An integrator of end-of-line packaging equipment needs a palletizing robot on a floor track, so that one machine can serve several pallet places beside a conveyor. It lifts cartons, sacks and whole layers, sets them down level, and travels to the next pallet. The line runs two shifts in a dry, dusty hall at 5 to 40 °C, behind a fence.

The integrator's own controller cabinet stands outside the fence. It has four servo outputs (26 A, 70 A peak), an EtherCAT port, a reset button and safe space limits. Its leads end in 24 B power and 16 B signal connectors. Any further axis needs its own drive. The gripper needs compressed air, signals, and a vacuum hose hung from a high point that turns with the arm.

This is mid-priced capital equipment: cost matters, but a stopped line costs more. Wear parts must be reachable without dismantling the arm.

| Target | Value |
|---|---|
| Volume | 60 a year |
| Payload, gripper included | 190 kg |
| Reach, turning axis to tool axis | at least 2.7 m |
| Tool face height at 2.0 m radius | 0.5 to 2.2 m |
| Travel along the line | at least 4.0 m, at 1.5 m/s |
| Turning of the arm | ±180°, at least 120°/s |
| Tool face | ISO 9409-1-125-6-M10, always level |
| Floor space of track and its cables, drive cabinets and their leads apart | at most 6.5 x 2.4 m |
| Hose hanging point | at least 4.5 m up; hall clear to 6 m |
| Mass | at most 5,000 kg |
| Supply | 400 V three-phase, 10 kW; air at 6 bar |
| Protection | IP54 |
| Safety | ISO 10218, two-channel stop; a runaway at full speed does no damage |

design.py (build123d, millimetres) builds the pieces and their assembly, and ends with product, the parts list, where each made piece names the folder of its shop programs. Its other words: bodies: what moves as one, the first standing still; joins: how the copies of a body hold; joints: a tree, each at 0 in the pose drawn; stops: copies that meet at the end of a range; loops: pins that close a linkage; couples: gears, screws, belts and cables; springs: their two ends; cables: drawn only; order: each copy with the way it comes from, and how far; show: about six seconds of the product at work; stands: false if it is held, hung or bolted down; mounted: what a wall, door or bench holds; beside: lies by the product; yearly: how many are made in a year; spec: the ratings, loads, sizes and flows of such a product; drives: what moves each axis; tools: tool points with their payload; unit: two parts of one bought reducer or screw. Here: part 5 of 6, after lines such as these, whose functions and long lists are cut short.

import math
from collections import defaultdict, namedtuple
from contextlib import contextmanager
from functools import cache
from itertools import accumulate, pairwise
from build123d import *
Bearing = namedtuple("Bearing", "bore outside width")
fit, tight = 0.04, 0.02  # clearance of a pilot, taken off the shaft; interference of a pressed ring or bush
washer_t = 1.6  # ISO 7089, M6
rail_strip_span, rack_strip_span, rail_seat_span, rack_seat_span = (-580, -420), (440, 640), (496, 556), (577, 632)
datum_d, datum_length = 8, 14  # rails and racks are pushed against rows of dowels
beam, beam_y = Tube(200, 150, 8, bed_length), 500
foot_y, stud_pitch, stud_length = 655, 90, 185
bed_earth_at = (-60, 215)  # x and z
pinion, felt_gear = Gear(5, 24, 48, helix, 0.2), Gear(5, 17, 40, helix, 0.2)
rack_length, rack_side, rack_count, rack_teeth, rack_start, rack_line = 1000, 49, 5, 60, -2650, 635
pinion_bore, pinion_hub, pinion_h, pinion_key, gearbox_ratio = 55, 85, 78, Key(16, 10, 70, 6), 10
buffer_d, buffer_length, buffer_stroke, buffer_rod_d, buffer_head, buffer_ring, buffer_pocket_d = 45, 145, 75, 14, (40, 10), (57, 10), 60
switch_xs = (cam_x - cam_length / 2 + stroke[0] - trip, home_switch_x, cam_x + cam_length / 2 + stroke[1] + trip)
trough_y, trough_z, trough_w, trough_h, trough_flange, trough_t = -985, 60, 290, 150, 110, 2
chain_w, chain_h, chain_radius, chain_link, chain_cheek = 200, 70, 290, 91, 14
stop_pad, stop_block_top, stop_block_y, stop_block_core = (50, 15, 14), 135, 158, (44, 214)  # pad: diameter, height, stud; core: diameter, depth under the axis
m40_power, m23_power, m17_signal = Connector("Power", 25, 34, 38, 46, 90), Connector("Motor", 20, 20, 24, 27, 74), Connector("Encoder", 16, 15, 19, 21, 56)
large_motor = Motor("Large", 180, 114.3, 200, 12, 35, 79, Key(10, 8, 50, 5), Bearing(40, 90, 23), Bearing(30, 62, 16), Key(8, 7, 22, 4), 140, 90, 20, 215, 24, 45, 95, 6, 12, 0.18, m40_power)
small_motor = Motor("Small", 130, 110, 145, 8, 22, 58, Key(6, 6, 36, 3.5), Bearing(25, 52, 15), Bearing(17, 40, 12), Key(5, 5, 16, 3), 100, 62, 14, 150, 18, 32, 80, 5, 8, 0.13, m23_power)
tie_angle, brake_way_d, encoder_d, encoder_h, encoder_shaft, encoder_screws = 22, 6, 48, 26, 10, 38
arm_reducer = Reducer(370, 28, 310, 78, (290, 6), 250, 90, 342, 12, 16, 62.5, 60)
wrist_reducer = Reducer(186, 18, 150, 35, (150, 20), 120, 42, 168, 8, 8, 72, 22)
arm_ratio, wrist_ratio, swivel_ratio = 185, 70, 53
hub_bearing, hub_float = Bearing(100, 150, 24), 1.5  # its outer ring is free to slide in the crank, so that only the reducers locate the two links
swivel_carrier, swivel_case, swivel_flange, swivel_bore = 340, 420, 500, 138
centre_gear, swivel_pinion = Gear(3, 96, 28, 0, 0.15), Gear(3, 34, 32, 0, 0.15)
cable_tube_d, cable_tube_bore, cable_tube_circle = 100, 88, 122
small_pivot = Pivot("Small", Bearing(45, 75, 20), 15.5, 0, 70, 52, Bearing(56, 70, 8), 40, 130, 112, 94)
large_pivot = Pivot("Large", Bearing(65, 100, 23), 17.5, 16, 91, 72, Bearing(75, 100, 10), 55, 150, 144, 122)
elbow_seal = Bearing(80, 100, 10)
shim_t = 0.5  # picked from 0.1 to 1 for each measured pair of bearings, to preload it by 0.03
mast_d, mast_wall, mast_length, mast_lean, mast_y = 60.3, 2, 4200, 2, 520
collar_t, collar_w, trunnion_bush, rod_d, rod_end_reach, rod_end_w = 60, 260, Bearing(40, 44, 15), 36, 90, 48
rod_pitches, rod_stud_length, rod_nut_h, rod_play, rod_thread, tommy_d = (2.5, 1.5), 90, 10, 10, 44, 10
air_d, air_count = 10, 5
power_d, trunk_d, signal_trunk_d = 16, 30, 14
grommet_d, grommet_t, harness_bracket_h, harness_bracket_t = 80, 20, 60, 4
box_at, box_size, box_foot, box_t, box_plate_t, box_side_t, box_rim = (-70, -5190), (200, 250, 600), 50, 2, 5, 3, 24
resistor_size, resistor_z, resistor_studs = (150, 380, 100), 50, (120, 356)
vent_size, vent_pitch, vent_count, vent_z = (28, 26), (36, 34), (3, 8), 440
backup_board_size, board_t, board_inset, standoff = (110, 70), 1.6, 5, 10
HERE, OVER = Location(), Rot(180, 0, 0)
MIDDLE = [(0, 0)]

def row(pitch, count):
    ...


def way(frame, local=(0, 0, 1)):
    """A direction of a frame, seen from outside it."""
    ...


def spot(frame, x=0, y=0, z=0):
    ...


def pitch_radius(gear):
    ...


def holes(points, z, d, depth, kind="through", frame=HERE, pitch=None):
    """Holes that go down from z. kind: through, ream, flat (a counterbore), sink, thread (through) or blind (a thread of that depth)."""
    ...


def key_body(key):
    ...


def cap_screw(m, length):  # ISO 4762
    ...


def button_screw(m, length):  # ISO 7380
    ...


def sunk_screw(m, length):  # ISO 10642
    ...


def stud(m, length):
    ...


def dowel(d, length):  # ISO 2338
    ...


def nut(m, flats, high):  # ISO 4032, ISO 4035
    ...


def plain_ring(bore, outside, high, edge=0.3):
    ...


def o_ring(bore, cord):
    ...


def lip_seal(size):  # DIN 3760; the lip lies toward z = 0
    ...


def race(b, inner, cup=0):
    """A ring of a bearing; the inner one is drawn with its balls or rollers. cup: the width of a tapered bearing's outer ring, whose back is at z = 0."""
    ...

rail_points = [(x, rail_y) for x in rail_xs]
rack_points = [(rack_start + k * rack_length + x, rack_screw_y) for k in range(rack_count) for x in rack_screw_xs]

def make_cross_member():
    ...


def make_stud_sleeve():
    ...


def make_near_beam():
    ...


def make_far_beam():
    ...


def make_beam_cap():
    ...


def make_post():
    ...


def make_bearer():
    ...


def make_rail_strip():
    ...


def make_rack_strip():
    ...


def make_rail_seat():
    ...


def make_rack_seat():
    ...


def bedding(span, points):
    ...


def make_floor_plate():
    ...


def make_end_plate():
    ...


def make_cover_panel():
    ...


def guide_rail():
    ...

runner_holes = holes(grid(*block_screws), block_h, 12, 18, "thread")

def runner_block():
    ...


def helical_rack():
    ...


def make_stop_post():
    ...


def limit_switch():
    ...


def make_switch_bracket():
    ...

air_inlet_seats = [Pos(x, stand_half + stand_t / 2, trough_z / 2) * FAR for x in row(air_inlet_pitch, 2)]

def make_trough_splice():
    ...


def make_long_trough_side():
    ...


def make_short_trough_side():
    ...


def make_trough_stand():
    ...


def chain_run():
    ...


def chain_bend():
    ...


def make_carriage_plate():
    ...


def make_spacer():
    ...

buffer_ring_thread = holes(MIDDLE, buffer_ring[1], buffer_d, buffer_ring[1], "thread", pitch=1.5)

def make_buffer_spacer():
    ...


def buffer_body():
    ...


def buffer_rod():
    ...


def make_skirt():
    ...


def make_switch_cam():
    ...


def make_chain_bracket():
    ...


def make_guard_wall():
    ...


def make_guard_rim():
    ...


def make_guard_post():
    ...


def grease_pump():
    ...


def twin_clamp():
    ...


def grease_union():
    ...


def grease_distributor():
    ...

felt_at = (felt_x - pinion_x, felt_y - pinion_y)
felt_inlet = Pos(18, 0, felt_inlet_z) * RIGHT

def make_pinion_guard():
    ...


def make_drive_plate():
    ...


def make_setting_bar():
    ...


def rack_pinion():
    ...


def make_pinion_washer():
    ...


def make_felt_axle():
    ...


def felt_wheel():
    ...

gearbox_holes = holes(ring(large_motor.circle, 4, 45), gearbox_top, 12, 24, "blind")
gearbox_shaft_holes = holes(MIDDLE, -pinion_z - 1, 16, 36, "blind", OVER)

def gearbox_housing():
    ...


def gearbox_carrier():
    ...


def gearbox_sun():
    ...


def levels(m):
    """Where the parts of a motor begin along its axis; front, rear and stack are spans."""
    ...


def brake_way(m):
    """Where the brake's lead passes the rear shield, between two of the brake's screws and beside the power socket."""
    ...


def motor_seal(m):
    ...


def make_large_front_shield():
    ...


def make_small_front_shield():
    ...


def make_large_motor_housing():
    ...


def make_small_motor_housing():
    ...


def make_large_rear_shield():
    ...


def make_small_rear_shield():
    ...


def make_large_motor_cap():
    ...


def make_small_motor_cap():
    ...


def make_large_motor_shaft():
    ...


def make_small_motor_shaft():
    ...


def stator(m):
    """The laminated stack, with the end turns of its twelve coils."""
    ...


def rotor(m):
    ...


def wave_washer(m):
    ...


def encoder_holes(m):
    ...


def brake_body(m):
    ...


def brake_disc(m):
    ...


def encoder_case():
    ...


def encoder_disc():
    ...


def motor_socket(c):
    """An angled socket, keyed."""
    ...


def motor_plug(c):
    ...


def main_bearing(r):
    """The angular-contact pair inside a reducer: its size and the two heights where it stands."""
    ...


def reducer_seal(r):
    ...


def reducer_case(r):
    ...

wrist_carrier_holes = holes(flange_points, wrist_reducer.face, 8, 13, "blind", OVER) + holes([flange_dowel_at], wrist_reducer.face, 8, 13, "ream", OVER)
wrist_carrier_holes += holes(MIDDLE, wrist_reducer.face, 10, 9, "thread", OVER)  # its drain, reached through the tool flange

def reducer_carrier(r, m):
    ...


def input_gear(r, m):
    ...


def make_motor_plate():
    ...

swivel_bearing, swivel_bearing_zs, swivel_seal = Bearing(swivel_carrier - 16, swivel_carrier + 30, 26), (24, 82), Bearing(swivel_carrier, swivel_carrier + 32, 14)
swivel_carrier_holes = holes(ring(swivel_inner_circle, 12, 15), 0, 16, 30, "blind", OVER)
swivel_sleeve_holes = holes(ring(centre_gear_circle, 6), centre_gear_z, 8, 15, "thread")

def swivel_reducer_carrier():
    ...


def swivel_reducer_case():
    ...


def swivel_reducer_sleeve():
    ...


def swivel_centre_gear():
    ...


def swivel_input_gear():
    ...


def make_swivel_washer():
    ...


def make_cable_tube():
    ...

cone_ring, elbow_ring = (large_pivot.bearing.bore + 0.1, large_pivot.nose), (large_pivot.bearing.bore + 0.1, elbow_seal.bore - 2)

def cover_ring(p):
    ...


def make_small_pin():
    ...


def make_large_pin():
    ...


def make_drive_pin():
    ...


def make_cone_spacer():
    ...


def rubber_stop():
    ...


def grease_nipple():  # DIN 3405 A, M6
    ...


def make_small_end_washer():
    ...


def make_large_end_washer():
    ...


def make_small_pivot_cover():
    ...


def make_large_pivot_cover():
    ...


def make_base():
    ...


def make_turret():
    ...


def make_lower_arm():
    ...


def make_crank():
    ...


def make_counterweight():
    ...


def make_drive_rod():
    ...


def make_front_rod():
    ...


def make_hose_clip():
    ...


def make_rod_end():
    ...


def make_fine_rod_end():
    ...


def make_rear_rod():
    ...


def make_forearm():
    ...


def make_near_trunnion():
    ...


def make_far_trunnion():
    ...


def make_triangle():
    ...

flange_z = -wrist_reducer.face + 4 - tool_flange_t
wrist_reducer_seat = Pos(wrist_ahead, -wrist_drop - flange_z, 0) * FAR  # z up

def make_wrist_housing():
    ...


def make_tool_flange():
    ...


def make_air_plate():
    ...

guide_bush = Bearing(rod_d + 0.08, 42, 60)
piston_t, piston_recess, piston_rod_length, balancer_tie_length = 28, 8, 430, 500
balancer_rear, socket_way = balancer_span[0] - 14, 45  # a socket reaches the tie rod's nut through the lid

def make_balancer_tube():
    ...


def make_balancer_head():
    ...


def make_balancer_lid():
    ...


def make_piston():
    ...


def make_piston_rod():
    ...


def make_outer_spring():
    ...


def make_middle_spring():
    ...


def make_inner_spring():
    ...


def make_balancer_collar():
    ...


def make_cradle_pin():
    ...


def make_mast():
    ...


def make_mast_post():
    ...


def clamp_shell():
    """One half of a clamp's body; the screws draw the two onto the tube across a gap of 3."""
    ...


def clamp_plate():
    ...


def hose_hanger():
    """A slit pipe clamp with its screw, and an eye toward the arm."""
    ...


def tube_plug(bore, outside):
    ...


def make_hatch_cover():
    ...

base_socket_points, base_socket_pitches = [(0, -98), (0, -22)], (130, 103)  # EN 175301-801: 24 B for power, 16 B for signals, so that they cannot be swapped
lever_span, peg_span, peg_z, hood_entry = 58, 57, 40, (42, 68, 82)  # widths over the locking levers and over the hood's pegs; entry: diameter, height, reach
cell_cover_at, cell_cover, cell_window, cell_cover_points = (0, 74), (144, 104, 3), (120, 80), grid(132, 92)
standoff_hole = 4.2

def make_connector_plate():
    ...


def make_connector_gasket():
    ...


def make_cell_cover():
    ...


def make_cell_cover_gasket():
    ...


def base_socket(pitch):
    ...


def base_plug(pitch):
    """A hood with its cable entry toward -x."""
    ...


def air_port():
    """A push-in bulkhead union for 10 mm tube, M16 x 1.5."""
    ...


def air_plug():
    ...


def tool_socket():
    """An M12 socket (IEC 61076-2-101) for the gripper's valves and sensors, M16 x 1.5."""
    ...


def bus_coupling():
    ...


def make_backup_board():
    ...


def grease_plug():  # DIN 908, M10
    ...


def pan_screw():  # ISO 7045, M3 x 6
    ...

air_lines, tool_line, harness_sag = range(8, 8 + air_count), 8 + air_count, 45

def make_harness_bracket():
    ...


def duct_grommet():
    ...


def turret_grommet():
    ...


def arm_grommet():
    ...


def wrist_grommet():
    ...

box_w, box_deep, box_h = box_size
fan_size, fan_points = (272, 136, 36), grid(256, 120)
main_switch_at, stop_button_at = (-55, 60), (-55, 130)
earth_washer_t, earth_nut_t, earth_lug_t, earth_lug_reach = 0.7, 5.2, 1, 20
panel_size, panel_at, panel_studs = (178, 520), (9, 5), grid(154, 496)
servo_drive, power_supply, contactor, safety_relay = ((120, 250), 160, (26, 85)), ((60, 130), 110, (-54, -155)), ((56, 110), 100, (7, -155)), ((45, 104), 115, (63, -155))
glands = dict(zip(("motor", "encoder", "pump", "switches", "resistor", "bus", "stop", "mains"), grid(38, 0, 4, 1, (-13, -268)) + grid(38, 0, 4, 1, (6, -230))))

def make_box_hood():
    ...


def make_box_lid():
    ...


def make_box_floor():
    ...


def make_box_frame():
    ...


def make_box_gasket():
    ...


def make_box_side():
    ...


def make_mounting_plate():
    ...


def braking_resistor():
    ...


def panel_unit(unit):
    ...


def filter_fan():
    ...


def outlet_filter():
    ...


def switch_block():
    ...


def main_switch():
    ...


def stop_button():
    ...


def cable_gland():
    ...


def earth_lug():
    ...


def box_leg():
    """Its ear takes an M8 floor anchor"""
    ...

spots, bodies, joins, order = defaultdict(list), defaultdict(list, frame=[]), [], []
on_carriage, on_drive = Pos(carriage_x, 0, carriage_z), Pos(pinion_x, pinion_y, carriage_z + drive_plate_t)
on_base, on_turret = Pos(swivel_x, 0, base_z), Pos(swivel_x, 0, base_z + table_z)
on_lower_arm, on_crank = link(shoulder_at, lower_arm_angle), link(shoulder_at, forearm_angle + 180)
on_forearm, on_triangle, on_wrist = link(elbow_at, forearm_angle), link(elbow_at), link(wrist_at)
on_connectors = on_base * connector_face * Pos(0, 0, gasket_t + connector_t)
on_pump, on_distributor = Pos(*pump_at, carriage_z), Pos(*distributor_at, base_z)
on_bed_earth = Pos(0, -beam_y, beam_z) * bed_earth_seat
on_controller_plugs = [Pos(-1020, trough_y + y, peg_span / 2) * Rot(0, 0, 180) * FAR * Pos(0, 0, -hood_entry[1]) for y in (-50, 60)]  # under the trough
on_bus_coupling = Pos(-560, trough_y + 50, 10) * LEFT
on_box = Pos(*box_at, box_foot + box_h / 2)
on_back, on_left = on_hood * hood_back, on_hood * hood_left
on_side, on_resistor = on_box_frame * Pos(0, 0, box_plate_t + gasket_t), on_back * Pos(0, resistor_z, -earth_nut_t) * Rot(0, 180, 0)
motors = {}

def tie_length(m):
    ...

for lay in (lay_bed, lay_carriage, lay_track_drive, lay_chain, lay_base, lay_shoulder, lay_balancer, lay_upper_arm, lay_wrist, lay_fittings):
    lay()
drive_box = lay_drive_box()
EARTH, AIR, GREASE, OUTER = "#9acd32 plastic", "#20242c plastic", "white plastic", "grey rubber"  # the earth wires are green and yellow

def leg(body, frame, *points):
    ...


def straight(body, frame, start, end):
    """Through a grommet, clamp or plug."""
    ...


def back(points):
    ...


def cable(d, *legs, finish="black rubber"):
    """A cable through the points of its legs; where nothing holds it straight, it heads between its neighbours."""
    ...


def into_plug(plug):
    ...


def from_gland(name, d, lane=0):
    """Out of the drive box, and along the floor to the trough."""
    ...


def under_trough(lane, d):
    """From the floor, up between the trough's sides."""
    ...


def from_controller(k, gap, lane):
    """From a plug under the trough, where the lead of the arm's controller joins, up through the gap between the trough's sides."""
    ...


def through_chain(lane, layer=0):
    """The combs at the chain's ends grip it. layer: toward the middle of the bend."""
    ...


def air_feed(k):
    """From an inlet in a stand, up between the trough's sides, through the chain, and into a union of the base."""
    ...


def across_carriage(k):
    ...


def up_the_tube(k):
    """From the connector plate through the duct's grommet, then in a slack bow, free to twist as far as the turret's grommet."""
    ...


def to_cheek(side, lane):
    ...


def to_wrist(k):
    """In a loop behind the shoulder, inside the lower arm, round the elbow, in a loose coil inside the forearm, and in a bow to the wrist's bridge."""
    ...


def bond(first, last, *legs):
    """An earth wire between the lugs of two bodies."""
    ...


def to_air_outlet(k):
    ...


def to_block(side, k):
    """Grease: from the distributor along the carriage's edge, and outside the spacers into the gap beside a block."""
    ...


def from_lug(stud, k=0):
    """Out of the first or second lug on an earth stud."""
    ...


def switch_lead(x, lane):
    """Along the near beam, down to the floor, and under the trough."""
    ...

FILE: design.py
def motor_leads(drive):
    """From the power socket to winding and brake, and from the signal socket to the encoder."""
    m, z = drive.motor, levels(drive.motor)
    _, y = brake_way(m)
    ways = (
        (5, (0, -1 - m.side / 2, z.shield - 20), (0, 10 - m.side / 2, z.shield - 20), (0, -m.gap / 2 - 16, z.shield - 21), (0, -m.gap / 2 - 8, z.stack[1] + 9)),
        (2, (0, -1 - m.side / 2, z.shield - 16), (0, y - 14, z.shield - 16), (0, y - 9, z.shield - 16), (0, y, z.shield - 7), (0, y, z.shield - 4), (0, y, z.brake)),
        (3, (0, 0, z.end - 6), (0, 0, z.encoder + encoder_h)),
    )
    return [cable(d, leg(drive.body, drive.frame, *points)) for d, *points in ways]


def in_box(*points):
    return leg("frame", on_box, *points)


def gland_core(name, lane=0):
    """Into the drive box."""
    x, z = glands[name]
    return straight("frame", on_back, (x + lane, z, 9), (x + lane, z, 13))


def terminal(unit, side, x, y):
    """Into the top (side 1) or the bottom (side -1) of a unit on the mounting plate."""
    z = panel_at[1] + unit[2][1] + side * (unit[0][1] - 26) / 2
    return straight("frame", on_box, (x, y, z + 4 * side), (x, y, z))


def to_drive(x, y):
    return terminal(servo_drive, -1, x, y)


def from_switch(at, x, y):
    """Out of the underside of a switch's block."""
    return straight("frame", on_box, (x, y, at[1] - 22), (x, y, at[1] - 26))


def to_stop_button(y, z):
    back_x = box_w / 2 - box_side_t - 52
    return straight("frame", on_box, (back_x - 4, y, z), (back_x, y, z))


cables = [
    cable(power_d, from_gland("motor", power_d), under_trough(-24, power_d), through_chain(-26), across_carriage(0), leg("carriage", on_drive, (440, -150, 30), (220, 0, 70)), into_plug(motors["track"].power), finish=OUTER),
    cable(9, from_gland("encoder", 9), under_trough(-9, 9), through_chain(-14), across_carriage(1), leg("carriage", on_drive, (460, -110, 30), (270, 30, 170), (190, 0, 430)), into_plug(motors["track"].signal), finish=OUTER),
    *(
        cable(d, from_controller(k, gap, lane), through_chain(lane), leg("carriage", on_connectors, (-700, 18, 2 * lane - 150), (-450, y + 60, 10)), straight("carriage", on_connectors, *((x, y, hood_entry[1]) for x in (-190, -hood_entry[2]))), finish=OUTER)
        for k, (d, gap, lane, (_, y)) in enumerate(zip((trunk_d, signal_trunk_d), (-10, 22), (10, 23), base_socket_points))
    ),
    cable(5, from_gland("pump", 5, -4), under_trough(0, 5), through_chain(-6), leg("carriage", on_pump, (178, -140, 205), (122, -30, 208), (82, 0, 145)), straight("carriage", on_pump, (52, 0, 45), (48, 0, 45)), finish=OUTER),  # over the guard to the grease pump
    cable(9, from_gland("stop", 9), leg("frame", Pos(0, trough_y, 4.5), (-60, -20, 0)), straight("frame", Pos(0, trough_y, 4.5), (-240, 76, 0), (-800, 76, 0)), straight("frame", on_controller_plugs[1], *((x - hood_entry[2], 13, hood_entry[1]) for x in (-8, 0))), finish=OUTER),  # the stop chain, two channels each way, and the reset, to the arm's controller
    cable(9, from_gland("bus", 9), leg("frame", Pos(0, trough_y, 4.5), (-95, -25, 0)), straight("frame", Pos(0, trough_y, 4.5), (-240, 50, 0), (-480, 50, 0)), straight("frame", on_bus_coupling, (0, 0, -10), (0, 0, 0)), finish="#3f9a48 plastic"),  # the fieldbus from the arm's controller, with a second sheath for the floor
    *(lead for drive in motors.values() for lead in motor_leads(drive)),
    *(cable(5, switch_lead(x, 7 * k), back(from_gland("switches", 5, 5.5 * (k - 1))), finish=OUTER) for k, x in enumerate(switch_xs)),
    cable(power_d, up_the_tube(0), leg("turret", on_turret, (12, -40, 206), (15, -72, 220)), straight("turret", on_turret, (18, -98, 213), (18, -101, 211)), leg("turret", on_turret, (22, -127, 204), (25, -160, 217)), into_plug(motors["swivel"].power)),
    cable(8, up_the_tube(4), leg("turret", on_turret, (20, -60, 280), (42, -110, 430), (45, -160, 495)), into_plug(motors["swivel"].signal)),
    *(cable(power_d, up_the_tube(k), to_cheek(side, 14), leg("turret", on_turret, (225, side * 395, 500)), into_plug(motors[axis].power)) for k, side, axis in ((1, -1, "crank"), (2, 1, "shoulder"))),
    *(cable(8, up_the_tube(k), to_cheek(side, -14), leg("turret", on_turret, (220, side * 620, 490)), into_plug(motors[axis].signal)) for k, side, axis in ((5, -1, "crank"), (6, 1, "shoulder"))),
    cable(10, up_the_tube(3), to_wrist(3), leg("wrist", on_wrist, (60, -52, 52), (88, -12, 76), (98, 18, 34)), into_plug(motors["flange"].power)),
    cable(8, up_the_tube(7), to_wrist(7), leg("wrist", on_wrist, (54, -37, -2), (74, -10, -22), (88, 24, -14)), into_plug(motors["flange"].signal)),
    *(cable(air_d, up_the_tube(k), to_wrist(k), to_air_outlet(k), finish=AIR) for k in air_lines),
    *(cable(air_d, air_feed(k), finish=AIR) for k in range(len(air_inlet_seats))),
    cable(8, up_the_tube(tool_line), to_wrist(tool_line), to_air_outlet(tool_line)),
    bond("turret", "lower arm", leg("turret", on_turret, (-66, -30, 150), (-52, -22, 300), (-44, -20, 560)), leg("lower arm", on_lower_arm, (50, 300, 56), (130, 200, 50), (150, 110, 24))),
    bond("forearm", "wrist", leg("forearm", on_forearm, (1100, 8, 104), (1108, 22, 66), (1150, 44, 56))),
    *(cable(3, straight("carriage", on_connectors, (x, -12, -14), (x, -12, -20)), leg("carriage", on_connectors, (x, 20, -62), (x, 100, -72), (x, 116, -52), (x, 100, -36)), straight("carriage", on_connectors, (x, cell_cover_at[1] - 29, -16), (x, cell_cover_at[1] - 29, -12))) for x in (27, 11, -5, -21, -37)),  # cells to the encoders, in a loop that lets the cover come 150 out
    cable(10, gland_core("mains"), in_box((70, 70, -230), (78, 0, -205), (80, -55, -100)), back(from_switch(main_switch_at, 82, -62))),  # mains to the main switch
    cable(4, gland_core("mains", -6), in_box((46, 92, -246), (-40, 88, -250)), back(from_lug(0)), finish=EARTH),  # its earth core to the stud
    cable(4, from_lug(0, 1), in_box((-64, 8, -214), (0, -8, -212), (26, -10, -170)), to_drive(26, -12), finish=EARTH),  # and on to the servo drive
    cable(4, from_lug(1, 1), in_box((-62, -62, -216), (-20, -40, -222), (-12, 60, -208), (-10, 104, -196)), back(from_lug(2)), finish=EARTH),  # to the hood
    cable(4, from_lug(2, 1), in_box((80, 98, -185), (82, 60, -200)), back(from_lug(3)), finish=EARTH),  # to the side
    cable(4, from_lug(1), in_box((-62, 6, -270), (-20, 4, -250), (8, 50, -248)), from_gland("pump", 4, 4), straight("frame", Pos(bed_earth_at[0], -beam_y, 2), (0, -400, 0), (0, -260, 0)), leg("frame", on_bed_earth, (0, -150, 45)), straight("frame", on_bed_earth, (0, -earth_lug_reach - 10, 3.2), (0, -earth_lug_reach, 3.2)), finish=EARTH),  # to the bed
    cable(8, from_switch(main_switch_at, 62, -46), in_box((46, -38, -38), (8, -6, -66)), terminal(contactor, 1, -2, 2)),  # main switch to the contactor
    cable(8, back(terminal(contactor, 1, -25, 25)), to_drive(-25, 25)),  # contactor to the servo drive
    cable(5, from_switch(main_switch_at, 56, -66), terminal(power_supply, 1, 5, -58)),  # main switch to the 24 V supply
    cable(4, back(terminal(power_supply, 1, -60, -30)), in_box((-60, 20, -66)), terminal(safety_relay, 1, -60, 72)),  # 24 V to the safety relay
    cable(4, back(terminal(power_supply, -1, 0, -45)), in_box((0, -20, -240), (1, 60, -246)), back(gland_core("pump", -4))),  # 24 V to the grease pump
    cable(4, back(terminal(power_supply, 1, -45, -20)), to_drive(-45, -20)),  # 24 V to the servo drive, for its logic and the brake
    cable(4, back(terminal(safety_relay, 1, -45, 64)), in_box((-45, 46, -88)), terminal(contactor, 1, -45, 28)),  # safety relay to the contactor's coil and mirror contact
    cable(4, back(terminal(safety_relay, 1, -10, 80)), to_drive(-10, 80)),  # to the drive's quick stop and both channels of its safe torque off
    cable(4, back(terminal(safety_relay, -1, 20, 80)), back(gland_core("stop", -3))),  # to the stop contacts and the reset button of the arm's controller
    *(cable(4, back(terminal(safety_relay, 1, x, 62)), in_box((x, 30, -56), (x, -32, -36), (x, y, 20), (x + 4, y, 100)), to_stop_button(y, 124)) for x, y in ((10, -44), (18, -52))),  # both channels to the stop button
    cable(4, back(to_stop_button(-68, 136)), in_box((26, -70, 110), (30, -72, -60), (36, -60, -190), (30, -10, -228), (28, 80, -236)), back(gland_core("stop", 3))),  # the stop button's other two contacts to the arm's controller
    cable(7, gland_core("bus"), in_box((0, 84, -228), (38, 68, -212), (62, 62, -150)), to_drive(62, 60)),  # fieldbus to the servo drive
    *(cable(4, gland_core("switches", lane), in_box((44 + lane, 88, -256), (44 + lane, 84, -200)), to_drive(46 + lane, 84)) for lane in row(5.5, 3)),  # overtravel and home switches to the servo drive
    cable(4, back(terminal(power_supply, 1, -30, -62)), in_box((-30, -84, -58)), straight("frame", on_box, *((-30, -105, vent_z - (box_h + fan_size[0]) / 2 - gap) for gap in (10, 0)))),  # 24 V to the fan
    cable(power_d, gland_core("motor"), in_box((-54, 58, -268), (-5, 30, -266), (38, 14, -243), (54, 6, -190)), to_drive(54, 5)),  # servo drive to the track's motor
    cable(9, gland_core("encoder"), in_box((-18, 78, -268), (20, 56, -260), (50, 46, -225), (56, 44, -170)), to_drive(56, 40)),  # and to its encoder
    cable(11, straight("frame", on_resistor, *((-glands["resistor"][0], y - resistor_size[1] / 2, 60) for y in (25, -50))), straight("frame", on_back, *((*glands["resistor"], z) for z in (-28, 13))), in_box((-40, 70, -230), (-8, 42, -228), (27, 30, -210), (38, 26, -165)), to_drive(38, 24), finish=OUTER),  # braking resistor and its cut-out to the servo drive
    cable(6, leg("carriage", on_pump, (0, 48, 40), (-10, 110, 55), (-120, 200, 62), (-330, 330, 66), (-360, 470, 45), (-360, 540, 45)), finish=GREASE),  # pump to distributor
    cable(6, leg("carriage", on_distributor, (0, 40, 45), (0, 120, 60), (5, 330, 80), (60, 420, 80), (330, 440, 70), (440, 540, 50), (455, 610, -50)), straight("carriage", on_drive * Pos(*felt_at) * felt_inlet, (0, 0, 24), (0, 0, 8)), finish=GREASE),  # to the felt gear
    *(cable(6, to_block(side, k), finish=GREASE) for side in (-1, 1) for k in range(3)),
]


# ---------------------------------------------------------------- pieces

bearings = {
    "Large front bearing": large_motor.front, "Large rear bearing": large_motor.rear, "Small front bearing": small_motor.front, "Small rear bearing": small_motor.rear,
    "Small pivot bearing": small_pivot.bearing, "Large pivot bearing": large_pivot.bearing, "Hub bearing": hub_bearing,
    "Swivel bearing": swivel_bearing, "Arm main bearing": main_bearing(arm_reducer)[0], "Wrist main bearing": main_bearing(wrist_reducer)[0],
}
seals = {
    "Large motor seal": motor_seal(large_motor), "Small motor seal": motor_seal(small_motor), "Tube seal": Bearing(cable_tube_d, cable_tube_d + 20, 12),
    "Small pivot seal": small_pivot.seal, "Large pivot seal": large_pivot.seal, "Elbow seal": elbow_seal,
    "Swivel seal": swivel_seal, "Arm reducer seal": reducer_seal(arm_reducer), "Wrist reducer seal": reducer_seal(wrist_reducer),
}
GREEN, TEAL, SLATE, PALE, GREY = "#2c6e2f paint", "#11806b paint", "#6d6d7c paint", "#e3ecfb paint", "#9aa39e paint"
BLUE, MOTOR_BLUE, BLACK, DARK, WHITE = "#1f4a9e paint", "#2a5cc0 paint", "#1c1c1e paint", "blackened steel", "#f2f2f2 paint"
MILD, SHEET, C45, ALLOY, CASE, DUCTILE, LIGHT = "mild steel S235", "steel DC01", "steel C45", "alloy steel 42CrMo4", "case-hardening steel 16MnCr5", "ductile iron", "aluminium 6061-T6"
CHAIN = f"cable chain {chain_w} x {chain_h}, radius {chain_radius}, with end brackets"
BUFFER = f"hydraulic safety shock absorber M{buffer_d} x 1.5, stroke {buffer_stroke}, 2040 J"
GEARBOX = f"planetary gearbox 160, {gearbox_ratio}:1, 450 N m, 720 N m peak"
ENCODER = "multi-turn absolute encoder 48 with clamp hub, 23 bit, 5 V, backup from 2.5 V"
SWIVEL_REDUCER, ARM_REDUCER, WRIST_REDUCER = f"hollow cycloidal reducer {swivel_ratio}:1, 4900 N m", f"cycloidal reducer {arm_ratio}:1, 5900 N m", f"cycloidal reducer {wrist_ratio}:1, 600 N m"


def made(material, finish, *names):
    return {name: {"folder": name.lower().replace(" ", "_"), "material": material, "finish": finish} for name in names}


def bought(name, grams, material="steel", finish="steel", *threads):
    return {"bought": name, "grams": grams, "material": material, "finish": finish, **({"threads": [t for group in threads for t in group]} if threads else {})}


def tapped(table, male=False):
    """The threads in a table of holes, as a bought part lists them."""
    return [{"male": male, "d": h.d, "pitch": h.pitch, "from": h.at, "to": [a + b * h.depth for a, b in zip(h.at, h.along)]} for h in table if h.kind in ("thread", "blind")]


def shank(d, z, length, pitch=None, frame=HERE):
    return tapped(holes(MIDDLE, z, d, length, "thread", frame, pitch), True)


def rings(piece, name, inner_grams, outer_grams):
    return {f"{piece} inner ring": bought(name, inner_grams), f"{piece} outer ring": bought(name, outer_grams)}


def screw_entry(name):
    kind, _, size = name.split()
    m, length = map(int, size[1:].split("x"))
    if kind == "Sunk" and m > 12:
        return bought(f"countersunk socket screw {size}, class 10.9", round(m * m * (length + m) / 162), "steel", DARK, shank(m, -0.62 * m, length - 0.62 * m))
    return {"bought": {"Cap": "ISO4762", "Button": "ISO7380", "Sunk": "ISO10642", "Pan": "ISO7045"}[kind] + " " + size, "finish": DARK if kind == "Cap" else "zinc steel"}

def seal_entry(name):
    d, outside, w = seals[name]
    source = "the gear maker's own, supplied with its unit" if name in ("Swivel seal", "Arm reducer seal", "Wrist reducer seal") else "DIN 3760"
    return bought(f"lip seal {d} x {outside} x {w}, {source}", round((outside**2 - d**2) * w / 600), "rubber NBR", "black rubber")


def motor_entries(m, kit, stator_grams, rotor_grams, brake, brake_grams):
    return {
        f"{m.size} stator": bought(kit, stator_grams, "electrical steel", "copper"), f"{m.size} rotor": bought(kit, rotor_grams),
        f"{m.size} brake": bought(brake, brake_grams, "steel", "zinc steel", tapped(encoder_holes(m))), f"{m.size} brake disc": bought(brake, brake_grams // 6),
        f"{m.size} wave washer": bought(f"wave spring washer for a {m.rear.outside} bearing, 3.5 high when free", round(m.rear.outside / 20, 1)),
    }


def connector_entries(c, name, socket_grams, plug_grams):
    return {f"{c.name} socket": bought(name, socket_grams, "zinc", "nickel", shank(c.thread, 0, 8, 1.5)), f"{c.name} plug": bought(name, plug_grams, "zinc", "nickel")}


def copies(name, piece):
    return [at * piece for at in spots[name]]


def hinge(name, on, at, axis=(0, -1, 0), moves=None, **more):
    return {"name": name, "type": "hinge", "on": on, "moves": moves or name, "at": spot(at), "axis": list(axis), **more}


def rotor_hinge(axis):
    return hinge(f"{axis} rotor", motors[axis].body, motors[axis].frame, way(motors[axis].frame))


def drive(axis, rated, peak, speed):
    return {"joint": axis, "by": [motors[axis].stator, motors[axis].rotor], "rated": rated, "peak": peak, "speed": speed, "brake": True}


VERTICAL = (0, 0, 1)
on_flange = on_wrist * wrist_reducer_seat * Pos(0, 0, flange_z)
turns_per_mm = math.degrees(1 / pitch_radius(pinion))

if __name__ == "__main__":
    assembly = Compound(children=[
        *copies("Floor plate", make_floor_plate()),  # Floor plate
        *copies("Levelling stud", stud(24, stud_length)),  # Levelling stud
        *copies("Thin nut M24", nut(24, 36, 12)),  # Thin nut M24
        *copies("Nut M24", nut(24, 36, 21.5)),  # Nut M24
        *copies("Cross member", make_cross_member()),  # Cross member
        *copies("Stud sleeve", make_stud_sleeve()),  # Stud sleeve
        *copies("Near beam", make_near_beam()),  # Near beam
        *copies("Rail strip", make_rail_strip()),  # Rail strip
        *copies("Beam cap", make_beam_cap()),  # Beam cap
        *copies("Post", make_post()),  # Post
        *copies("Bearer", make_bearer()),  # Bearer
        *copies("Far beam", make_far_beam()),  # Far beam
        *copies("Rack strip", make_rack_strip()),  # Rack strip
        *copies("Rail bedding", bedding(rail_seat_span, rail_points)),  # Rail bedding
        *copies("Rail seat", make_rail_seat()),  # Rail seat
        *copies("Rack bedding", bedding(rack_seat_span, rack_points)),  # Rack bedding
        *copies("Rack seat", make_rack_seat()),  # Rack seat
        *copies("Dowel 8x14", dowel(datum_d, datum_length)),  # Dowel 8x14
        *copies("Guide rail", guide_rail()),  # Guide rail
        *copies("Cap screw M12x40", cap_screw(12, 40)),  # Cap screw M12x40
        *copies("Rack", helical_rack()),  # Rack
        *copies("Cap screw M12x60", cap_screw(12, 60)),  # Cap screw M12x60
        *copies("Cover panel", make_cover_panel()),  # Cover panel
        *copies("Button screw M6x10", button_screw(6, 10)),  # Button screw M6x10
        *copies("Switch bracket", make_switch_bracket()),  # Switch bracket
        *copies("Washer M6", plain_ring(6.4, 12, washer_t)),  # Washer M6
        *copies("Limit switch", limit_switch()),  # Limit switch
        *copies("Cap screw M5x20", cap_screw(5, 20)),  # Cap screw M5x20
        *copies("Lock washer M6", plain_ring(6.4, 11, earth_washer_t, 0)),  # Lock washer M6
        *copies("Earth lug", earth_lug()),  # Earth lug
        *copies("Cap screw M6x10", cap_screw(6, 10)),  # Cap screw M6x10
        *copies("Runner block", runner_block()),  # Runner block
        *copies("Spacer", make_spacer()),  # Spacer
        *copies("Buffer spacer", make_buffer_spacer()),  # Buffer spacer
        *copies("Buffer", buffer_body()),  # Buffer
        *copies("Buffer rod", buffer_rod()),  # Buffer rod
        *copies("Buffer ring", plain_ring(buffer_d, *buffer_ring)),  # Buffer ring
        *copies("Carriage plate", make_carriage_plate()),  # Carriage plate
        *copies("Switch cam", make_switch_cam()),  # Switch cam
        *copies("Cap screw M8x16", cap_screw(8, 16)),  # Cap screw M8x16
        *copies("Cap screw M12x120", cap_screw(12, 120)),  # Cap screw M12x120
        *copies("Grease pump", grease_pump()),  # Grease pump
        *copies("Cap screw M8x20", cap_screw(8, 20)),  # Cap screw M8x20
        *copies("Grease distributor", grease_distributor()),  # Grease distributor
        *copies("Cap screw M6x30", cap_screw(6, 30)),  # Cap screw M6x30
        *copies("Cable clamp", twin_clamp()),  # Cable clamp
        *copies("Cap screw M6x35", cap_screw(6, 35)),  # Cap screw M6x35
        *copies("Skirt", make_skirt()),  # Skirt
        *copies("Button screw M6x12", button_screw(6, 12)),  # Button screw M6x12
        *copies("End plate", make_end_plate()),  # End plate
        *copies("Stop post", make_stop_post()),  # Stop post
        *copies("Cap screw M16x45", cap_screw(16, 45)),  # Cap screw M16x45
        *copies("Drive plate", make_drive_plate()),  # Drive plate
        *copies("Setting bar", make_setting_bar()),  # Setting bar
        *copies("Cap screw M12x50", cap_screw(12, 50)),  # Cap screw M12x50
        *copies("Gearbox housing", gearbox_housing()),  # Gearbox housing
        *copies("Gearbox carrier", gearbox_carrier()),  # Gearbox carrier
        *copies("Gearbox sun", gearbox_sun()),  # Gearbox sun
        *copies("Key 16x10x70", key_body(pinion_key)),  # Key 16x10x70
        *copies("Pinion", rack_pinion()),  # Pinion
        *copies("Pinion washer", make_pinion_washer()),  # Pinion washer
        *copies("Sunk screw M16x45", sunk_screw(16, 45)),  # Sunk screw M16x45
        *copies("Felt axle", make_felt_axle()),  # Felt axle
        *copies("Cap screw M12x45", cap_screw(12, 45)),  # Cap screw M12x45
        *copies("Grease union", grease_union()),  # Grease union
        *copies("Felt gear", felt_wheel()),  # Felt gear
        *copies("Wide washer M8", plain_ring(8.4, 24, 2)),  # Wide washer M8
        *copies("Large motor housing", make_large_motor_housing()),  # Large motor housing
        *copies("Large stator", stator(large_motor)),  # Large stator
        *copies("Large front shield", make_large_front_shield()),  # Large front shield
        *copies("Large motor shaft", make_large_motor_shaft()),  # Large motor shaft
        *copies("Large rotor", rotor(large_motor)),  # Large rotor
        *copies("Large front bearing inner ring", race(bearings["Large front bearing"], True)),  # Large front bearing inner ring
        *copies("Large front bearing outer ring", race(bearings["Large front bearing"], False)),  # Large front bearing outer ring
        *copies("Large rear bearing inner ring", race(bearings["Large rear bearing"], True)),  # Large rear bearing inner ring
        *copies("Large rear bearing outer ring", race(bearings["Large rear bearing"], False)),  # Large rear bearing outer ring
        *copies("Large wave washer", wave_washer(large_motor)),  # Large wave washer
        *copies("Large rear shield", make_large_rear_shield()),  # Large rear shield
        *copies("Large motor seal", lip_seal(seals["Large motor seal"])),  # Large motor seal
        *copies("Key 10x8x50", key_body(large_motor.key)),  # Key 10x8x50
        *copies("Key 8x7x22", key_body(large_motor.brake_key)),  # Key 8x7x22
        *copies("Large brake", brake_body(large_motor)),  # Large brake
        *copies("Large brake disc", brake_disc(large_motor)),  # Large brake disc
        *copies("Cap screw M6x55", cap_screw(6, 55)),  # Cap screw M6x55
        *copies("Encoder", encoder_case()),  # Encoder
        *copies("Encoder disc", encoder_disc()),  # Encoder disc
        *copies("Cap screw M4x12", cap_screw(4, 12)),  # Cap screw M4x12
        *copies("Large motor cap", make_large_motor_cap()),  # Large motor cap
        *copies("Large tie rod", stud(large_motor.tie, tie_length(large_motor))),  # Large tie rod
        *copies("Nut M6", nut(6, 10, 5.2)),  # Nut M6
        *copies("Power socket", motor_socket(m40_power)),  # Power socket
        *copies("Encoder socket", motor_socket(m17_signal)),  # Encoder socket
        *copies("Cap screw M12x35", cap_screw(12, 35)),  # Cap screw M12x35
        *copies("Cap screw M10x50", cap_screw(10, 50)),  # Cap screw M10x50
        *copies("Cap screw M10x40", cap_screw(10, 40)),  # Cap screw M10x40
        *copies("Washer M16", plain_ring(17, 30, 3)),  # Washer M16
        *copies("Cap screw M16x60", cap_screw(16, 60)),  # Cap screw M16x60
        *copies("Dowel 12x40", dowel(12, 40)),  # Dowel 12x40
        *copies("Pinion guard", make_pinion_guard()),  # Pinion guard
        *copies("Controller plug", base_plug(base_socket_pitches[0])),  # Controller plug
        *copies("Signal coupling", base_plug(base_socket_pitches[1])),  # Signal coupling
        *copies("Bus coupling", bus_coupling()),  # Bus coupling
        *copies("Trough stand", make_trough_stand()),  # Trough stand
        *copies("Short trough side", make_short_trough_side()),  # Short trough side
        *copies("Button screw M6x8", button_screw(6, 8)),  # Button screw M6x8
        *copies("Long trough side", make_long_trough_side()),  # Long trough side
        *copies("Trough splice", make_trough_splice()),  # Trough splice
        *copies("Button screw M8x10", button_screw(8, 10)),  # Button screw M8x10
        *copies("Chain bracket", make_chain_bracket()),  # Chain bracket
        *copies("Cap screw M10x20", cap_screw(10, 20)),  # Cap screw M10x20
        *copies("Chain run", chain_run()),  # Chain run
        *copies("Chain bend", chain_bend()),  # Chain bend
        *copies("Cap screw M6x14", cap_screw(6, 14)),  # Cap screw M6x14
        *copies("Cap screw M6x12", cap_screw(6, 12)),  # Cap screw M6x12
        *copies("Turret", make_turret()),  # Turret
        *copies("Tube seal", lip_seal(seals["Tube seal"])),  # Tube seal
        *copies("Swivel reducer case", swivel_reducer_case()),  # Swivel reducer case
        *copies("Swivel reducer carrier", swivel_reducer_carrier()),  # Swivel reducer carrier
        *copies("Swivel reducer sleeve", swivel_reducer_sleeve()),  # Swivel reducer sleeve
        *copies("Swivel bearing inner ring", race(bearings["Swivel bearing"], True)),  # Swivel bearing inner ring
        *copies("Swivel bearing outer ring", race(bearings["Swivel bearing"], False)),  # Swivel bearing outer ring
        *copies("Swivel seal", lip_seal(seals["Swivel seal"])),  # Swivel seal
        *copies("Swivel O-ring", o_ring(swivel_case - 6.4, 4)),  # Swivel O-ring
        *copies("Centre gear", swivel_centre_gear()),  # Centre gear
        *copies("Sunk screw M8x40", sunk_screw(8, 40)),  # Sunk screw M8x40
        *copies("Base", make_base()),  # Base
        *copies("Cable tube", make_cable_tube()),  # Cable tube
        *copies("Cap screw M6x16", cap_screw(6, 16)),  # Cap screw M6x16
        *copies("Cap screw M20x70", cap_screw(20, 70)),  # Cap screw M20x70
        *copies("Stop pad", rubber_stop()),  # Stop pad
        *copies("Grease plug", grease_plug()),  # Grease plug
        *copies("Harness bracket", make_harness_bracket()),  # Harness bracket
        *copies("Turret grommet", turret_grommet()),  # Turret grommet
        *copies("Swivel pinion", swivel_input_gear()),  # Swivel pinion
        *copies("Swivel washer", make_swivel_washer()),  # Swivel washer
        *copies("Sunk screw M12x35", sunk_screw(12, 35)),  # Sunk screw M12x35
        *copies("Duct grommet", duct_grommet()),  # Duct grommet
        *copies("Connector gasket", make_connector_gasket()),  # Connector gasket
        *copies("Connector plate", make_connector_plate()),  # Connector plate
        *copies("Cell cover gasket", make_cell_cover_gasket()),  # Cell cover gasket
        *copies("Cell cover", make_cell_cover()),  # Cell cover
        *copies("Cap screw M4x10", cap_screw(4, 10)),  # Cap screw M4x10
        *copies("Standoff", plain_ring(3, standoff_hole, standoff, 0)),  # Standoff
        *copies("Backup board", make_backup_board()),  # Backup board
        *copies("Pan screw M3x6", pan_screw()),  # Pan screw M3x6
        *copies("Base socket", base_socket(base_socket_pitches[0])),  # Base socket
        *copies("Signal socket", base_socket(base_socket_pitches[1])),  # Signal socket
        *copies("Cap screw M4x8", cap_screw(4, 8)),  # Cap screw M4x8
        *copies("Air port", air_port()),  # Air port
        *copies("Bulkhead nut", nut(16, 24, 8)),  # Bulkhead nut
        *copies("Air plug", air_plug()),  # Air plug
        *copies("Arm reducer case", reducer_case(arm_reducer)),  # Arm reducer case
        *copies("Arm reducer carrier", reducer_carrier(arm_reducer, large_motor)),  # Arm reducer carrier
        *copies("Arm main bearing inner ring", race(bearings["Arm main bearing"], True)),  # Arm main bearing inner ring
        *copies("Arm main bearing outer ring", race(bearings["Arm main bearing"], False)),  # Arm main bearing outer ring
        *copies("Arm reducer seal", lip_seal(seals["Arm reducer seal"])),  # Arm reducer seal
        *copies("Arm O-ring", o_ring(arm_reducer.spigot - 6.4, 4)),  # Arm O-ring
        *copies("Lower arm", make_lower_arm()),  # Lower arm
        *copies("Large pivot bearing inner ring", race(bearings["Large pivot bearing"], True, large_pivot.cup)),  # Large pivot bearing inner ring
        *copies("Large pivot bearing outer ring", race(bearings["Large pivot bearing"], False, large_pivot.cup)),  # Large pivot bearing outer ring
        *copies("Elbow seal", lip_seal(seals["Elbow seal"])),  # Elbow seal
        *copies("Arm grommet", arm_grommet()),  # Arm grommet
        *copies("Small pin", make_small_pin()),  # Small pin
        *copies("Rod end", make_rod_end()),  # Rod end
        *copies("Small pivot seal", lip_seal(seals["Small pivot seal"])),  # Small pivot seal
        *copies("Small pivot bearing inner ring", race(bearings["Small pivot bearing"], True, small_pivot.cup)),  # Small pivot bearing inner ring
        *copies("Small pivot bearing outer ring", race(bearings["Small pivot bearing"], False, small_pivot.cup)),  # Small pivot bearing outer ring
        *copies("Small end washer", make_small_end_washer()),  # Small end washer
        *copies("Sunk screw M20x130", sunk_screw(20, 130)),  # Sunk screw M20x130
        *copies("Small cup shim", plain_ring(*cover_ring(small_pivot), shim_t, 0)),  # Small cup shim
        *copies("Small pivot cover", make_small_pivot_cover()),  # Small pivot cover
        *copies("Grease nipple", grease_nipple()),  # Grease nipple
        *copies("Hub bearing inner ring", race(bearings["Hub bearing"], True)),  # Hub bearing inner ring
        *copies("Hub bearing outer ring", race(bearings["Hub bearing"], False)),  # Hub bearing outer ring
        *copies("Crank", make_crank()),  # Crank
        *copies("Drive pin", make_drive_pin()),  # Drive pin
        *copies("Cap screw M16x130", cap_screw(16, 130)),  # Cap screw M16x130
        *copies("Motor plate", make_motor_plate()),  # Motor plate
        *copies("Cap screw M12x75", cap_screw(12, 75)),  # Cap screw M12x75
        *copies("Arm input gear", input_gear(arm_reducer, large_motor)),  # Arm input gear
        *copies("Cap screw M12x65", cap_screw(12, 65)),  # Cap screw M12x65
        *copies("Counterweight", make_counterweight()),  # Counterweight
        *copies("Cap screw M20x55", cap_screw(20, 55)),  # Cap screw M20x55
        *copies("Balancer tie rod", stud(20, balancer_tie_length)),  # Balancer tie rod
        *copies("Balancer tube", make_balancer_tube()),  # Balancer tube
        *copies("Balancer collar", make_balancer_collar()),  # Balancer collar
        *copies("Balancer head", make_balancer_head()),  # Balancer head
        *copies("Rod bush", plain_ring(guide_bush.bore, guide_bush.outside + 2 * tight, guide_bush.width)),  # Rod bush
        *copies("Cradle bush", plain_ring(trunnion_bush.bore, trunnion_bush.outside + 2 * tight, trunnion_bush.width)),  # Cradle bush
        *copies("Outer spring", make_outer_spring()),  # Outer spring
        *copies("Middle spring", make_middle_spring()),  # Middle spring
        *copies("Inner spring", make_inner_spring()),  # Inner spring
        *copies("Piston rod", make_piston_rod()),  # Piston rod
        *copies("Piston", make_piston()),  # Piston
        *copies("Balancer lid", make_balancer_lid()),  # Balancer lid
        *copies("Button screw M8x20", button_screw(8, 20)),  # Button screw M8x20
        *copies("Cradle pin", make_cradle_pin()),  # Cradle pin
        *copies("Nut M20", nut(20, 30, 18)),  # Nut M20
        *copies("Balancer plug", tube_plug(socket_way, socket_way + 5)),  # Balancer plug
        *copies("Sunk screw M8x20", sunk_screw(8, 20)),  # Sunk screw M8x20
        *copies("Forearm", make_forearm()),  # Forearm
        *copies("Wrist grommet", wrist_grommet()),  # Wrist grommet
        *copies("Large pivot seal", lip_seal(seals["Large pivot seal"])),  # Large pivot seal
        *copies("Near trunnion", make_near_trunnion()),  # Near trunnion
        *copies("Elbow shim", plain_ring(*elbow_ring, shim_t, 0)),  # Elbow shim
        *copies("Far trunnion", make_far_trunnion()),  # Far trunnion
        *copies("Cap screw M10x25", cap_screw(10, 25)),  # Cap screw M10x25
        *copies("Drive rod", make_drive_rod()),  # Drive rod
        *copies("Sunk screw M20x45", sunk_screw(20, 45)),  # Sunk screw M20x45
        *copies("Large pin", make_large_pin()),  # Large pin
        *copies("Triangle", make_triangle()),  # Triangle
        *copies("Cone spacer", make_cone_spacer()),  # Cone spacer
        *copies("Cone shim", plain_ring(*cone_ring, shim_t, 0)),  # Cone shim
        *copies("Large end washer", make_large_end_washer()),  # Large end washer
        *copies("Sunk screw M20x150", sunk_screw(20, 150)),  # Sunk screw M20x150
        *copies("Large pivot cover", make_large_pivot_cover()),  # Large pivot cover
        *copies("Rear rod", make_rear_rod()),  # Rear rod
        *copies("Stud M20x90", stud(20, rod_stud_length)),  # Stud M20x90
        *copies("Fine stud M20x90", stud(20, rod_stud_length)),  # Fine stud M20x90
        *copies("Fine nut M20", nut(20, 30, rod_nut_h)),  # Fine nut M20
        *copies("Fine rod end", make_fine_rod_end()),  # Fine rod end
        *copies("Thin nut M20", nut(20, 30, rod_nut_h)),  # Thin nut M20
        *copies("Wrist housing", make_wrist_housing()),  # Wrist housing
        *copies("Wrist reducer case", reducer_case(wrist_reducer)),  # Wrist reducer case
        *copies("Wrist reducer carrier", reducer_carrier(wrist_reducer, small_motor)),  # Wrist reducer carrier
        *copies("Wrist main bearing inner ring", race(bearings["Wrist main bearing"], True)),  # Wrist main bearing inner ring
        *copies("Wrist main bearing outer ring", race(bearings["Wrist main bearing"], False)),  # Wrist main bearing outer ring
        *copies("Wrist reducer seal", lip_seal(seals["Wrist reducer seal"])),  # Wrist reducer seal
        *copies("Cap screw M8x30", cap_screw(8, 30)),  # Cap screw M8x30
        *copies("Dowel 8x24", dowel(8, 24)),  # Dowel 8x24
        *copies("Tool flange", make_tool_flange()),  # Tool flange
        *copies("Cap screw M8x25", cap_screw(8, 25)),  # Cap screw M8x25
        *copies("Air plate", make_air_plate()),  # Air plate
        *copies("Tool socket", tool_socket()),  # Tool socket
        *copies("Small motor housing", make_small_motor_housing()),  # Small motor housing
        *copies("Small stator", stator(small_motor)),  # Small stator
        *copies("Small front shield", make_small_front_shield()),  # Small front shield
        *copies("Small motor shaft", make_small_motor_shaft()),  # Small motor shaft
        *copies("Small rotor", rotor(small_motor)),  # Small rotor
        *copies("Small front bearing inner ring", race(bearings["Small front bearing"], True)),  # Small front bearing inner ring
        *copies("Small front bearing outer ring", race(bearings["Small front bearing"], False)),  # Small front bearing outer ring
        *copies("Small rear bearing inner ring", race(bearings["Small rear bearing"], True)),  # Small rear bearing inner ring
        *copies("Small rear bearing outer ring", race(bearings["Small rear bearing"], False)),  # Small rear bearing outer ring
        *copies("Small wave washer", wave_washer(small_motor)),  # Small wave washer
        *copies("Small rear shield", make_small_rear_shield()),  # Small rear shield
        *copies("Small motor seal", lip_seal(seals["Small motor seal"])),  # Small motor seal
        *copies("Key 6x6x36", key_body(small_motor.key)),  # Key 6x6x36
        *copies("Key 5x5x16", key_body(small_motor.brake_key)),  # Key 5x5x16
        *copies("Small brake", brake_body(small_motor)),  # Small brake
        *copies("Small brake disc", brake_disc(small_motor)),  # Small brake disc
        *copies("Cap screw M5x40", cap_screw(5, 40)),  # Cap screw M5x40
        *copies("Small motor cap", make_small_motor_cap()),  # Small motor cap
        *copies("Small tie rod", stud(small_motor.tie, tie_length(small_motor))),  # Small tie rod
        *copies("Nut M5", nut(5, 8, 4.7)),  # Nut M5
        *copies("Motor socket", motor_socket(m23_power)),  # Motor socket
        *copies("Wrist input gear", input_gear(wrist_reducer, small_motor)),  # Wrist input gear
        *copies("Cap screw M8x50", cap_screw(8, 50)),  # Cap screw M8x50
        *copies("Front rod", make_front_rod()),  # Front rod
        *copies("Hose clip", make_hose_clip()),  # Hose clip
        *copies("Power plug", motor_plug(m40_power)),  # Power plug
        *copies("Encoder plug", motor_plug(m17_signal)),  # Encoder plug
        *copies("Motor plug", motor_plug(m23_power)),  # Motor plug
        *copies("Base plug", base_plug(base_socket_pitches[0])),  # Base plug
        *copies("Signal plug", base_plug(base_socket_pitches[1])),  # Signal plug
        *copies("Hatch cover", make_hatch_cover()),  # Hatch cover
        *copies("Stud M16x50", stud(16, 50)),  # Stud M16x50
        *copies("Mast post", make_mast_post()),  # Mast post
        *copies("Clamp plate", clamp_plate()),  # Clamp plate
        *copies("Mast clamp", clamp_shell()),  # Mast clamp
        *copies("Hose hanger", hose_hanger()),  # Hose hanger
        *copies("Mast", make_mast()),  # Mast
        *copies("Mast plug", tube_plug(mast_d - 2 * mast_wall, mast_d)),  # Mast plug
        *copies("Guard wall", make_guard_wall()),  # Guard wall
        *copies("Guard rim", make_guard_rim()),  # Guard rim
        *copies("Guard post", make_guard_post()),  # Guard post
        *copies("Clinch stud", dowel(6, 20)),  # Clinch stud
        *copies("Box frame", make_box_frame()),  # Box frame
        *copies("Nut M10", nut(10, 16, 8.4)),  # Nut M10
        *copies("Mounting plate", make_mounting_plate()),  # Mounting plate
        *copies("Braking resistor", braking_resistor()),  # Braking resistor
        *copies("Box gasket", make_box_gasket()),  # Box gasket
        *copies("Button screw M5x10", button_screw(5, 10)),  # Button screw M5x10
        *copies("Cable gland", cable_gland()),  # Cable gland
        *copies("Gland nut", nut(25, 30, 4)),  # Gland nut
        *copies("Button screw M6x20", button_screw(6, 20)),  # Button screw M6x20
        *copies("Servo drive", panel_unit(servo_drive)),  # Servo drive
        *copies("Cap screw M5x8", cap_screw(5, 8)),  # Cap screw M5x8
        *copies("Power supply", panel_unit(power_supply)),  # Power supply
        *copies("Contactor", panel_unit(contactor)),  # Contactor
        *copies("Safety relay", panel_unit(safety_relay)),  # Safety relay
        *copies("Box floor", make_box_floor()),  # Box floor
        *copies("Outlet filter", outlet_filter()),  # Outlet filter
        *copies("Box leg", box_leg()),  # Box leg
        *copies("Box lid", make_box_lid()),  # Box lid
        *copies("Box hood", make_box_hood()),  # Box hood
        *copies("Button screw M6x16", button_screw(6, 16)),  # Button screw M6x16
        *copies("Filter fan", filter_fan()),  # Filter fan
        *copies("Button screw M5x12", button_screw(5, 12)),  # Button screw M5x12
        *copies("Box side", make_box_side()),  # Box side
        *copies("Main switch", main_switch()),  # Main switch
        *copies("Main switch block", switch_block()),  # Main switch block
        *copies("Stop button", stop_button()),  # Stop button
        *copies("Stop button block", switch_block()),  # Stop button block
    ])

product = {
    "name": "Palletizing robot on a floor track",
    "yearly": 60,
    "pieces": {
        **made(MILD, GREEN, "Floor plate", "Cross member", "Stud sleeve", "Near beam", "Far beam", "Rail strip", "Rack strip", "Rail seat", "Rack seat", "Beam cap", "Post", "Bearer", "End plate", "Switch bracket"),
        **made(SHEET, PALE, "Cover panel"),
        **made(SHEET, TEAL, "Long trough side"),
        **made(SHEET, SLATE, "Short trough side", "Box hood", "Box side"),
        **made(MILD, SLATE, "Trough stand", "Box floor", "Box frame"),
        **made(MILD, GREY, "Carriage plate", "Drive plate", "Chain bracket"),
        **made(MILD, "zinc steel", "Switch cam", "Piston", "Trough splice", "Mounting plate"),
        **made(MILD, DARK, "Spacer", "Buffer spacer", "Setting bar"),
        **made(C45, "#8a3324 paint", "Stop post"),
        **made(SHEET, "#5f8583 paint", "Skirt", "Pinion guard"),
        **made(SHEET, "#c9cbdd paint", "Guard wall"),
        **made(MILD, WHITE, "Guard rim", "Guard post", "Mast", "Box lid"),
        **made(C45, DARK, "Felt axle", "Pinion washer", "Swivel washer", "Cone spacer", "Tool flange", "Cradle pin", "Cable tube"),
        **made(ALLOY, DARK, "Small end washer", "Large end washer"),
        **made(ALLOY, "steel", "Small pin", "Large pin", "Drive pin", "Large motor shaft", "Small motor shaft"),
        **made(ALLOY, BLUE, "Near trunnion", "Far trunnion"),
        **made(DUCTILE, BLUE, "Base", "Turret", "Lower arm", "Crank", "Drive rod", "Forearm", "Triangle", "Front rod", "Wrist housing"),
        **made("cast iron", BLUE, "Counterweight"),
        **made(MILD, BLUE, "Motor plate", "Rod end", "Fine rod end", "Hose clip", "Hatch cover", "Connector plate", "Cell cover", "Harness bracket", "Air plate", "Balancer collar", "Balancer head", "Balancer lid", "Balancer tube"),
        **made(LIGHT, BLUE, "Small pivot cover", "Large pivot cover"),
        **made(LIGHT, MOTOR_BLUE, *(f"{size} {part}" for size in ("Large", "Small") for part in ("front shield", "motor housing", "rear shield", "motor cap"))),
        **made(C45, BLACK, "Rear rod"),
        **made(C45, DARK, "Mast post"),
        **made(C45, "chrome", "Piston rod"),
        **made("spring steel", BLACK, "Outer spring", "Middle spring", "Inner spring"),
        **made("rubber NBR", "black rubber", "Connector gasket"),
        **made("foam", "black foam", "Cell cover gasket", "Box gasket"),
        **made("FR4", "green", "Backup board"),
        **{name: screw_entry(name) for name in spots if " screw M" in name},
        **{name: seal_entry(name) for name in seals},
        **{name: bought(f"parallel key {name[4:]}, DIN 6885 A", round(math.prod(map(int, name[4:].split("x"))) / 135)) for name in spots if name.startswith("Key ")},
        "Levelling stud": {"bought": f"ROD M24x{stud_length}", "finish": "zinc steel"},
        "Balancer tie rod": {"bought": f"ROD M20x{balancer_tie_length}"},
        "Stud M20x90": {"bought": f"ROD M20x{rod_stud_length}"},
        "Fine stud M20x90": bought(f"threaded rod M20 x 1.5, {rod_stud_length} long, DIN 976", 200, "steel", "steel", shank(20, 0, rod_stud_length, rod_pitches[1])),
        "Fine nut M20": {"bought": "ISO4035 M20x1.5"},
        **{f"Nut M{m}": {"bought": f"ISO4032 M{m}", "finish": "zinc steel"} for m in (5, 6, 10, 20, 24)},
        **{f"Thin nut M{m}": {"bought": f"ISO4035 M{m}"} for m in (20, 24)},
        "Bulkhead nut": {"bought": "ISO4035 M16x1.5"},
        **{f"Washer M{m}": {"bought": f"ISO7089 M{m}"} for m in (6, 16)},
        "Wide washer M8": bought("wide washer 8.4 x 24 x 2, DIN 9021", 6),
        **{name: {"bought": f"ISO2338 {name[6:]}"} for name in spots if name.startswith("Dowel ")},
        "Standoff": {"bought": f"STANDOFF M3x{standoff}"},
        "Clinch stud": {"bought": "STUD M6x20"},
        "Swivel O-ring": {"bought": f"ORING {swivel_case - 6.4}x4"},
        "Arm O-ring": {"bought": f"ORING {arm_reducer.spigot - 6.4}x4"},
        "Rail bedding": bought("epoxy casting resin for chocking, poured, 140 MPa, 1.3 l", 2100, "epoxy resin", "#3a3a3c plastic"),
        "Rack bedding": bought("epoxy casting resin for chocking, poured, 140 MPa, 1.2 l", 1900, "epoxy resin", "#3a3a3c plastic"),
        "Guide rail": bought("linear guide, size 45 profile rail", 58000, "steel", "#3a3a3c paint"),
        "Runner block": bought("linear guide, size 45 flanged ball block with wipers", 2750, "steel", "steel", tapped(runner_holes)),
        "Buffer": bought(BUFFER, 1350, "steel", DARK, shank(buffer_d, 0, buffer_length, 1.5)),
        "Buffer rod": bought(BUFFER, 240),
        "Buffer ring": bought(f"lock ring M{buffer_d} x 1.5", 75, "steel", DARK, tapped(buffer_ring_thread)),
        "Limit switch": bought("inductive limit switch 24 V, two-wire, normally closed, senses at 5 mm", 250, "PBT", "#f2e21a plastic"),
        "Chain run": bought(CHAIN, 11000, "PA6", "black plastic"),
        "Chain bend": bought(CHAIN, 4000, "PA6", "black plastic"),
        "Grease plug": bought("screw plug M10, DIN 908", 7, "steel", "zinc steel", shank(10, 0, 8)),
        "Gland nut": bought("gland lock nut M25 x 1.5", 9, "brass", "nickel", tapped(holes(MIDDLE, 4, 25, 4, "thread", pitch=1.5))),
        **{f"{m.size} tie rod": {"bought": f"ROD M{m.tie}x{tie_length(m)}"} for m in (large_motor, small_motor)},
        "Felt gear": bought("felt lubricating gear, module 5, 17 teeth, right hand", 110, "felt", "#d9d2c0 felt"),
        "Rack": bought(f"helical rack, module 5, {rack_side} x {rack_side} x {rack_length}, induction hardened, flanks and sides ground, quality 6", 16200, C45, DARK),
        "Pinion": bought(f"helical pinion, module 5, {pinion.teeth} teeth, keyed bore {pinion_bore}, case hardened, flanks ground, quality 6", 4550, CASE),
        "Centre gear": bought(f"centre gear for the hollow reducer, module 3, {centre_gear.teeth} teeth, case hardened, flanks ground, quality 5", 11700, CASE),
        "Swivel pinion": bought(f"input gear for the hollow reducer, module 3, {swivel_pinion.teeth} teeth, case hardened, flanks ground, quality 5", 2450, CASE),
        "Grease pump": bought("grease pump 24 V 20 W with timer and 0.5 l cartridge", 1900, "PA6", "#d8dbe4 plastic"),
        "Grease distributor": bought("progressive grease distributor, seven outlets", 900, "steel", "#e2c81e paint"),
        "Grease union": bought("push-in union M6 for 6 mm tube", 11, "brass", "nickel", shank(6, 0, 8)),
        "Cable clamp": bought(f"twin cable clamp, {power_d} and 9", 30, "PP", "black plastic"),
        "Duct grommet": bought("split multi-cable grommet 188 x 87", 370, "rubber", "black rubber"),
        "Turret grommet": bought(f"split multi-cable grommet {grommet_d}", 105, "rubber", "black rubber"),
        "Arm grommet": bought("split multi-cable grommet 90 x 64", 115, "rubber", "black rubber"),
        "Wrist grommet": bought("split multi-cable grommet 44 x 72", 60, "rubber", "black rubber"),
        "Elbow shim": bought("shim ring 65 x 78 x 0.5", 5.6),
        "Cone shim": bought("shim ring 65 x 72 x 0.5", 2.9),
        "Small cup shim": bought("shim ring 68 x 75 x 0.5", 3),
        "Grease nipple": bought("flush grease nipple M6, DIN 3405 A", 2, "steel", "zinc steel", shank(6, 0, 5.5)),
        "Stop pad": bought(f"polyurethane stop pad {stop_pad[0]} x {stop_pad[1]}, M8 stud", 60, "rubber", "black rubber", shank(8, 0, stop_pad[2])),
        "Gearbox housing": bought(GEARBOX, 18500, "steel", MOTOR_BLUE, tapped(gearbox_holes)),
        "Gearbox carrier": bought(GEARBOX, 10000, "steel", "steel", tapped(gearbox_shaft_holes)),
        "Gearbox sun": bought(GEARBOX, 1400),
        "Swivel reducer case": bought(SWIVEL_REDUCER, 42000),
        "Swivel reducer carrier": bought(SWIVEL_REDUCER, 62000, "steel", "steel", tapped(swivel_carrier_holes)),
        "Swivel reducer sleeve": bought(SWIVEL_REDUCER, 6500, "steel", "steel", tapped(swivel_sleeve_holes)),
        **rings("Swivel bearing", SWIVEL_REDUCER, 3000, 1800),
        "Arm reducer case": bought(ARM_REDUCER, 24000),
        "Arm reducer carrier": bought(ARM_REDUCER, 37000),
        "Arm input gear": bought(ARM_REDUCER, 1400),
        **rings("Arm main bearing", ARM_REDUCER, 1300, 750),
        "Wrist reducer case": bought(WRIST_REDUCER, 4200),
        "Wrist reducer carrier": bought(WRIST_REDUCER, 5600, "steel", "steel", tapped(wrist_carrier_holes)),
        "Wrist input gear": bought(WRIST_REDUCER, 350),
        **rings("Wrist main bearing", WRIST_REDUCER, 350, 230),
        **motor_entries(large_motor, "frameless servo motor 140, 400 V, 5.5 kW, 35 N m at 26 A, 92 N m peak at 68 A, to 4500 rpm", 11000, 5000, "spring-applied brake 24 V 32 W, 72 N m", 3400),
        **motor_entries(small_motor, "frameless servo motor 100, 400 V, 1.5 kW, 9.5 N m at 8 A, 24 N m peak at 20 A, to 5000 rpm", 3400, 1300, "spring-applied brake 24 V 16 W, 12 N m", 1100),
        "Encoder": bought(ENCODER, 70, "aluminium", "black plastic"),
        "Encoder disc": bought(ENCODER, 25, "aluminium"),
        **connector_entries(m40_power, "M40 angled power connector with brake pins, keyed, 630 V 70 A", 240, 380),
        **connector_entries(m23_power, "M23 angled power connector with brake pins, keyed, 630 V 28 A", 80, 110),
        **connector_entries(m17_signal, "M17 angled signal connector, keyed, 60 V", 40, 55),
        **rings("Large front bearing", "ball bearing 6308-2RS", 350, 280),
        **rings("Large rear bearing", "ball bearing 6206-2RS", 110, 90),
        **rings("Small front bearing", "ball bearing 6205-2RS", 70, 60),
        **rings("Small rear bearing", "ball bearing 6203-2RS", 35, 30),
        **rings("Hub bearing", "ball bearing 6020-2RS", 700, 550),
        **rings("Small pivot bearing", "tapered roller bearing 32009 X", 220, 120),
        **rings("Large pivot bearing", "tapered roller bearing 32013 X", 410, 220),
        "Rod bush": bought("sintered bronze bush 36 x 42 x 60", 150, "bronze", "bronze"),
        "Cradle bush": bought("wrapped steel bush with PTFE lining 40 x 44 x 15, ISO 3547", 30),
        **{name: bought("heavy-duty connector 24 B with locking levers, 690 V 70 A", grams, "aluminium", "#8d9094 paint") for name, grams in (("Base socket", 260), ("Base plug", 380))},
        **{name: bought("heavy-duty connector 16 B with locking levers, 72 signal pins", grams, "aluminium", "#8d9094 paint") for name, grams in (("Signal socket", 210), ("Signal plug", 310))},
        "Controller plug": bought("heavy-duty cable coupling 24 B, 690 V 70 A", 380, "aluminium", "#8d9094 paint"),
        "Signal coupling": bought("heavy-duty cable coupling 16 B, 72 signal pins", 310, "aluminium", "#8d9094 paint"),
        "Bus coupling": bought("M12 D-coded cable plug for EtherCAT", 45, "zinc", "nickel"),
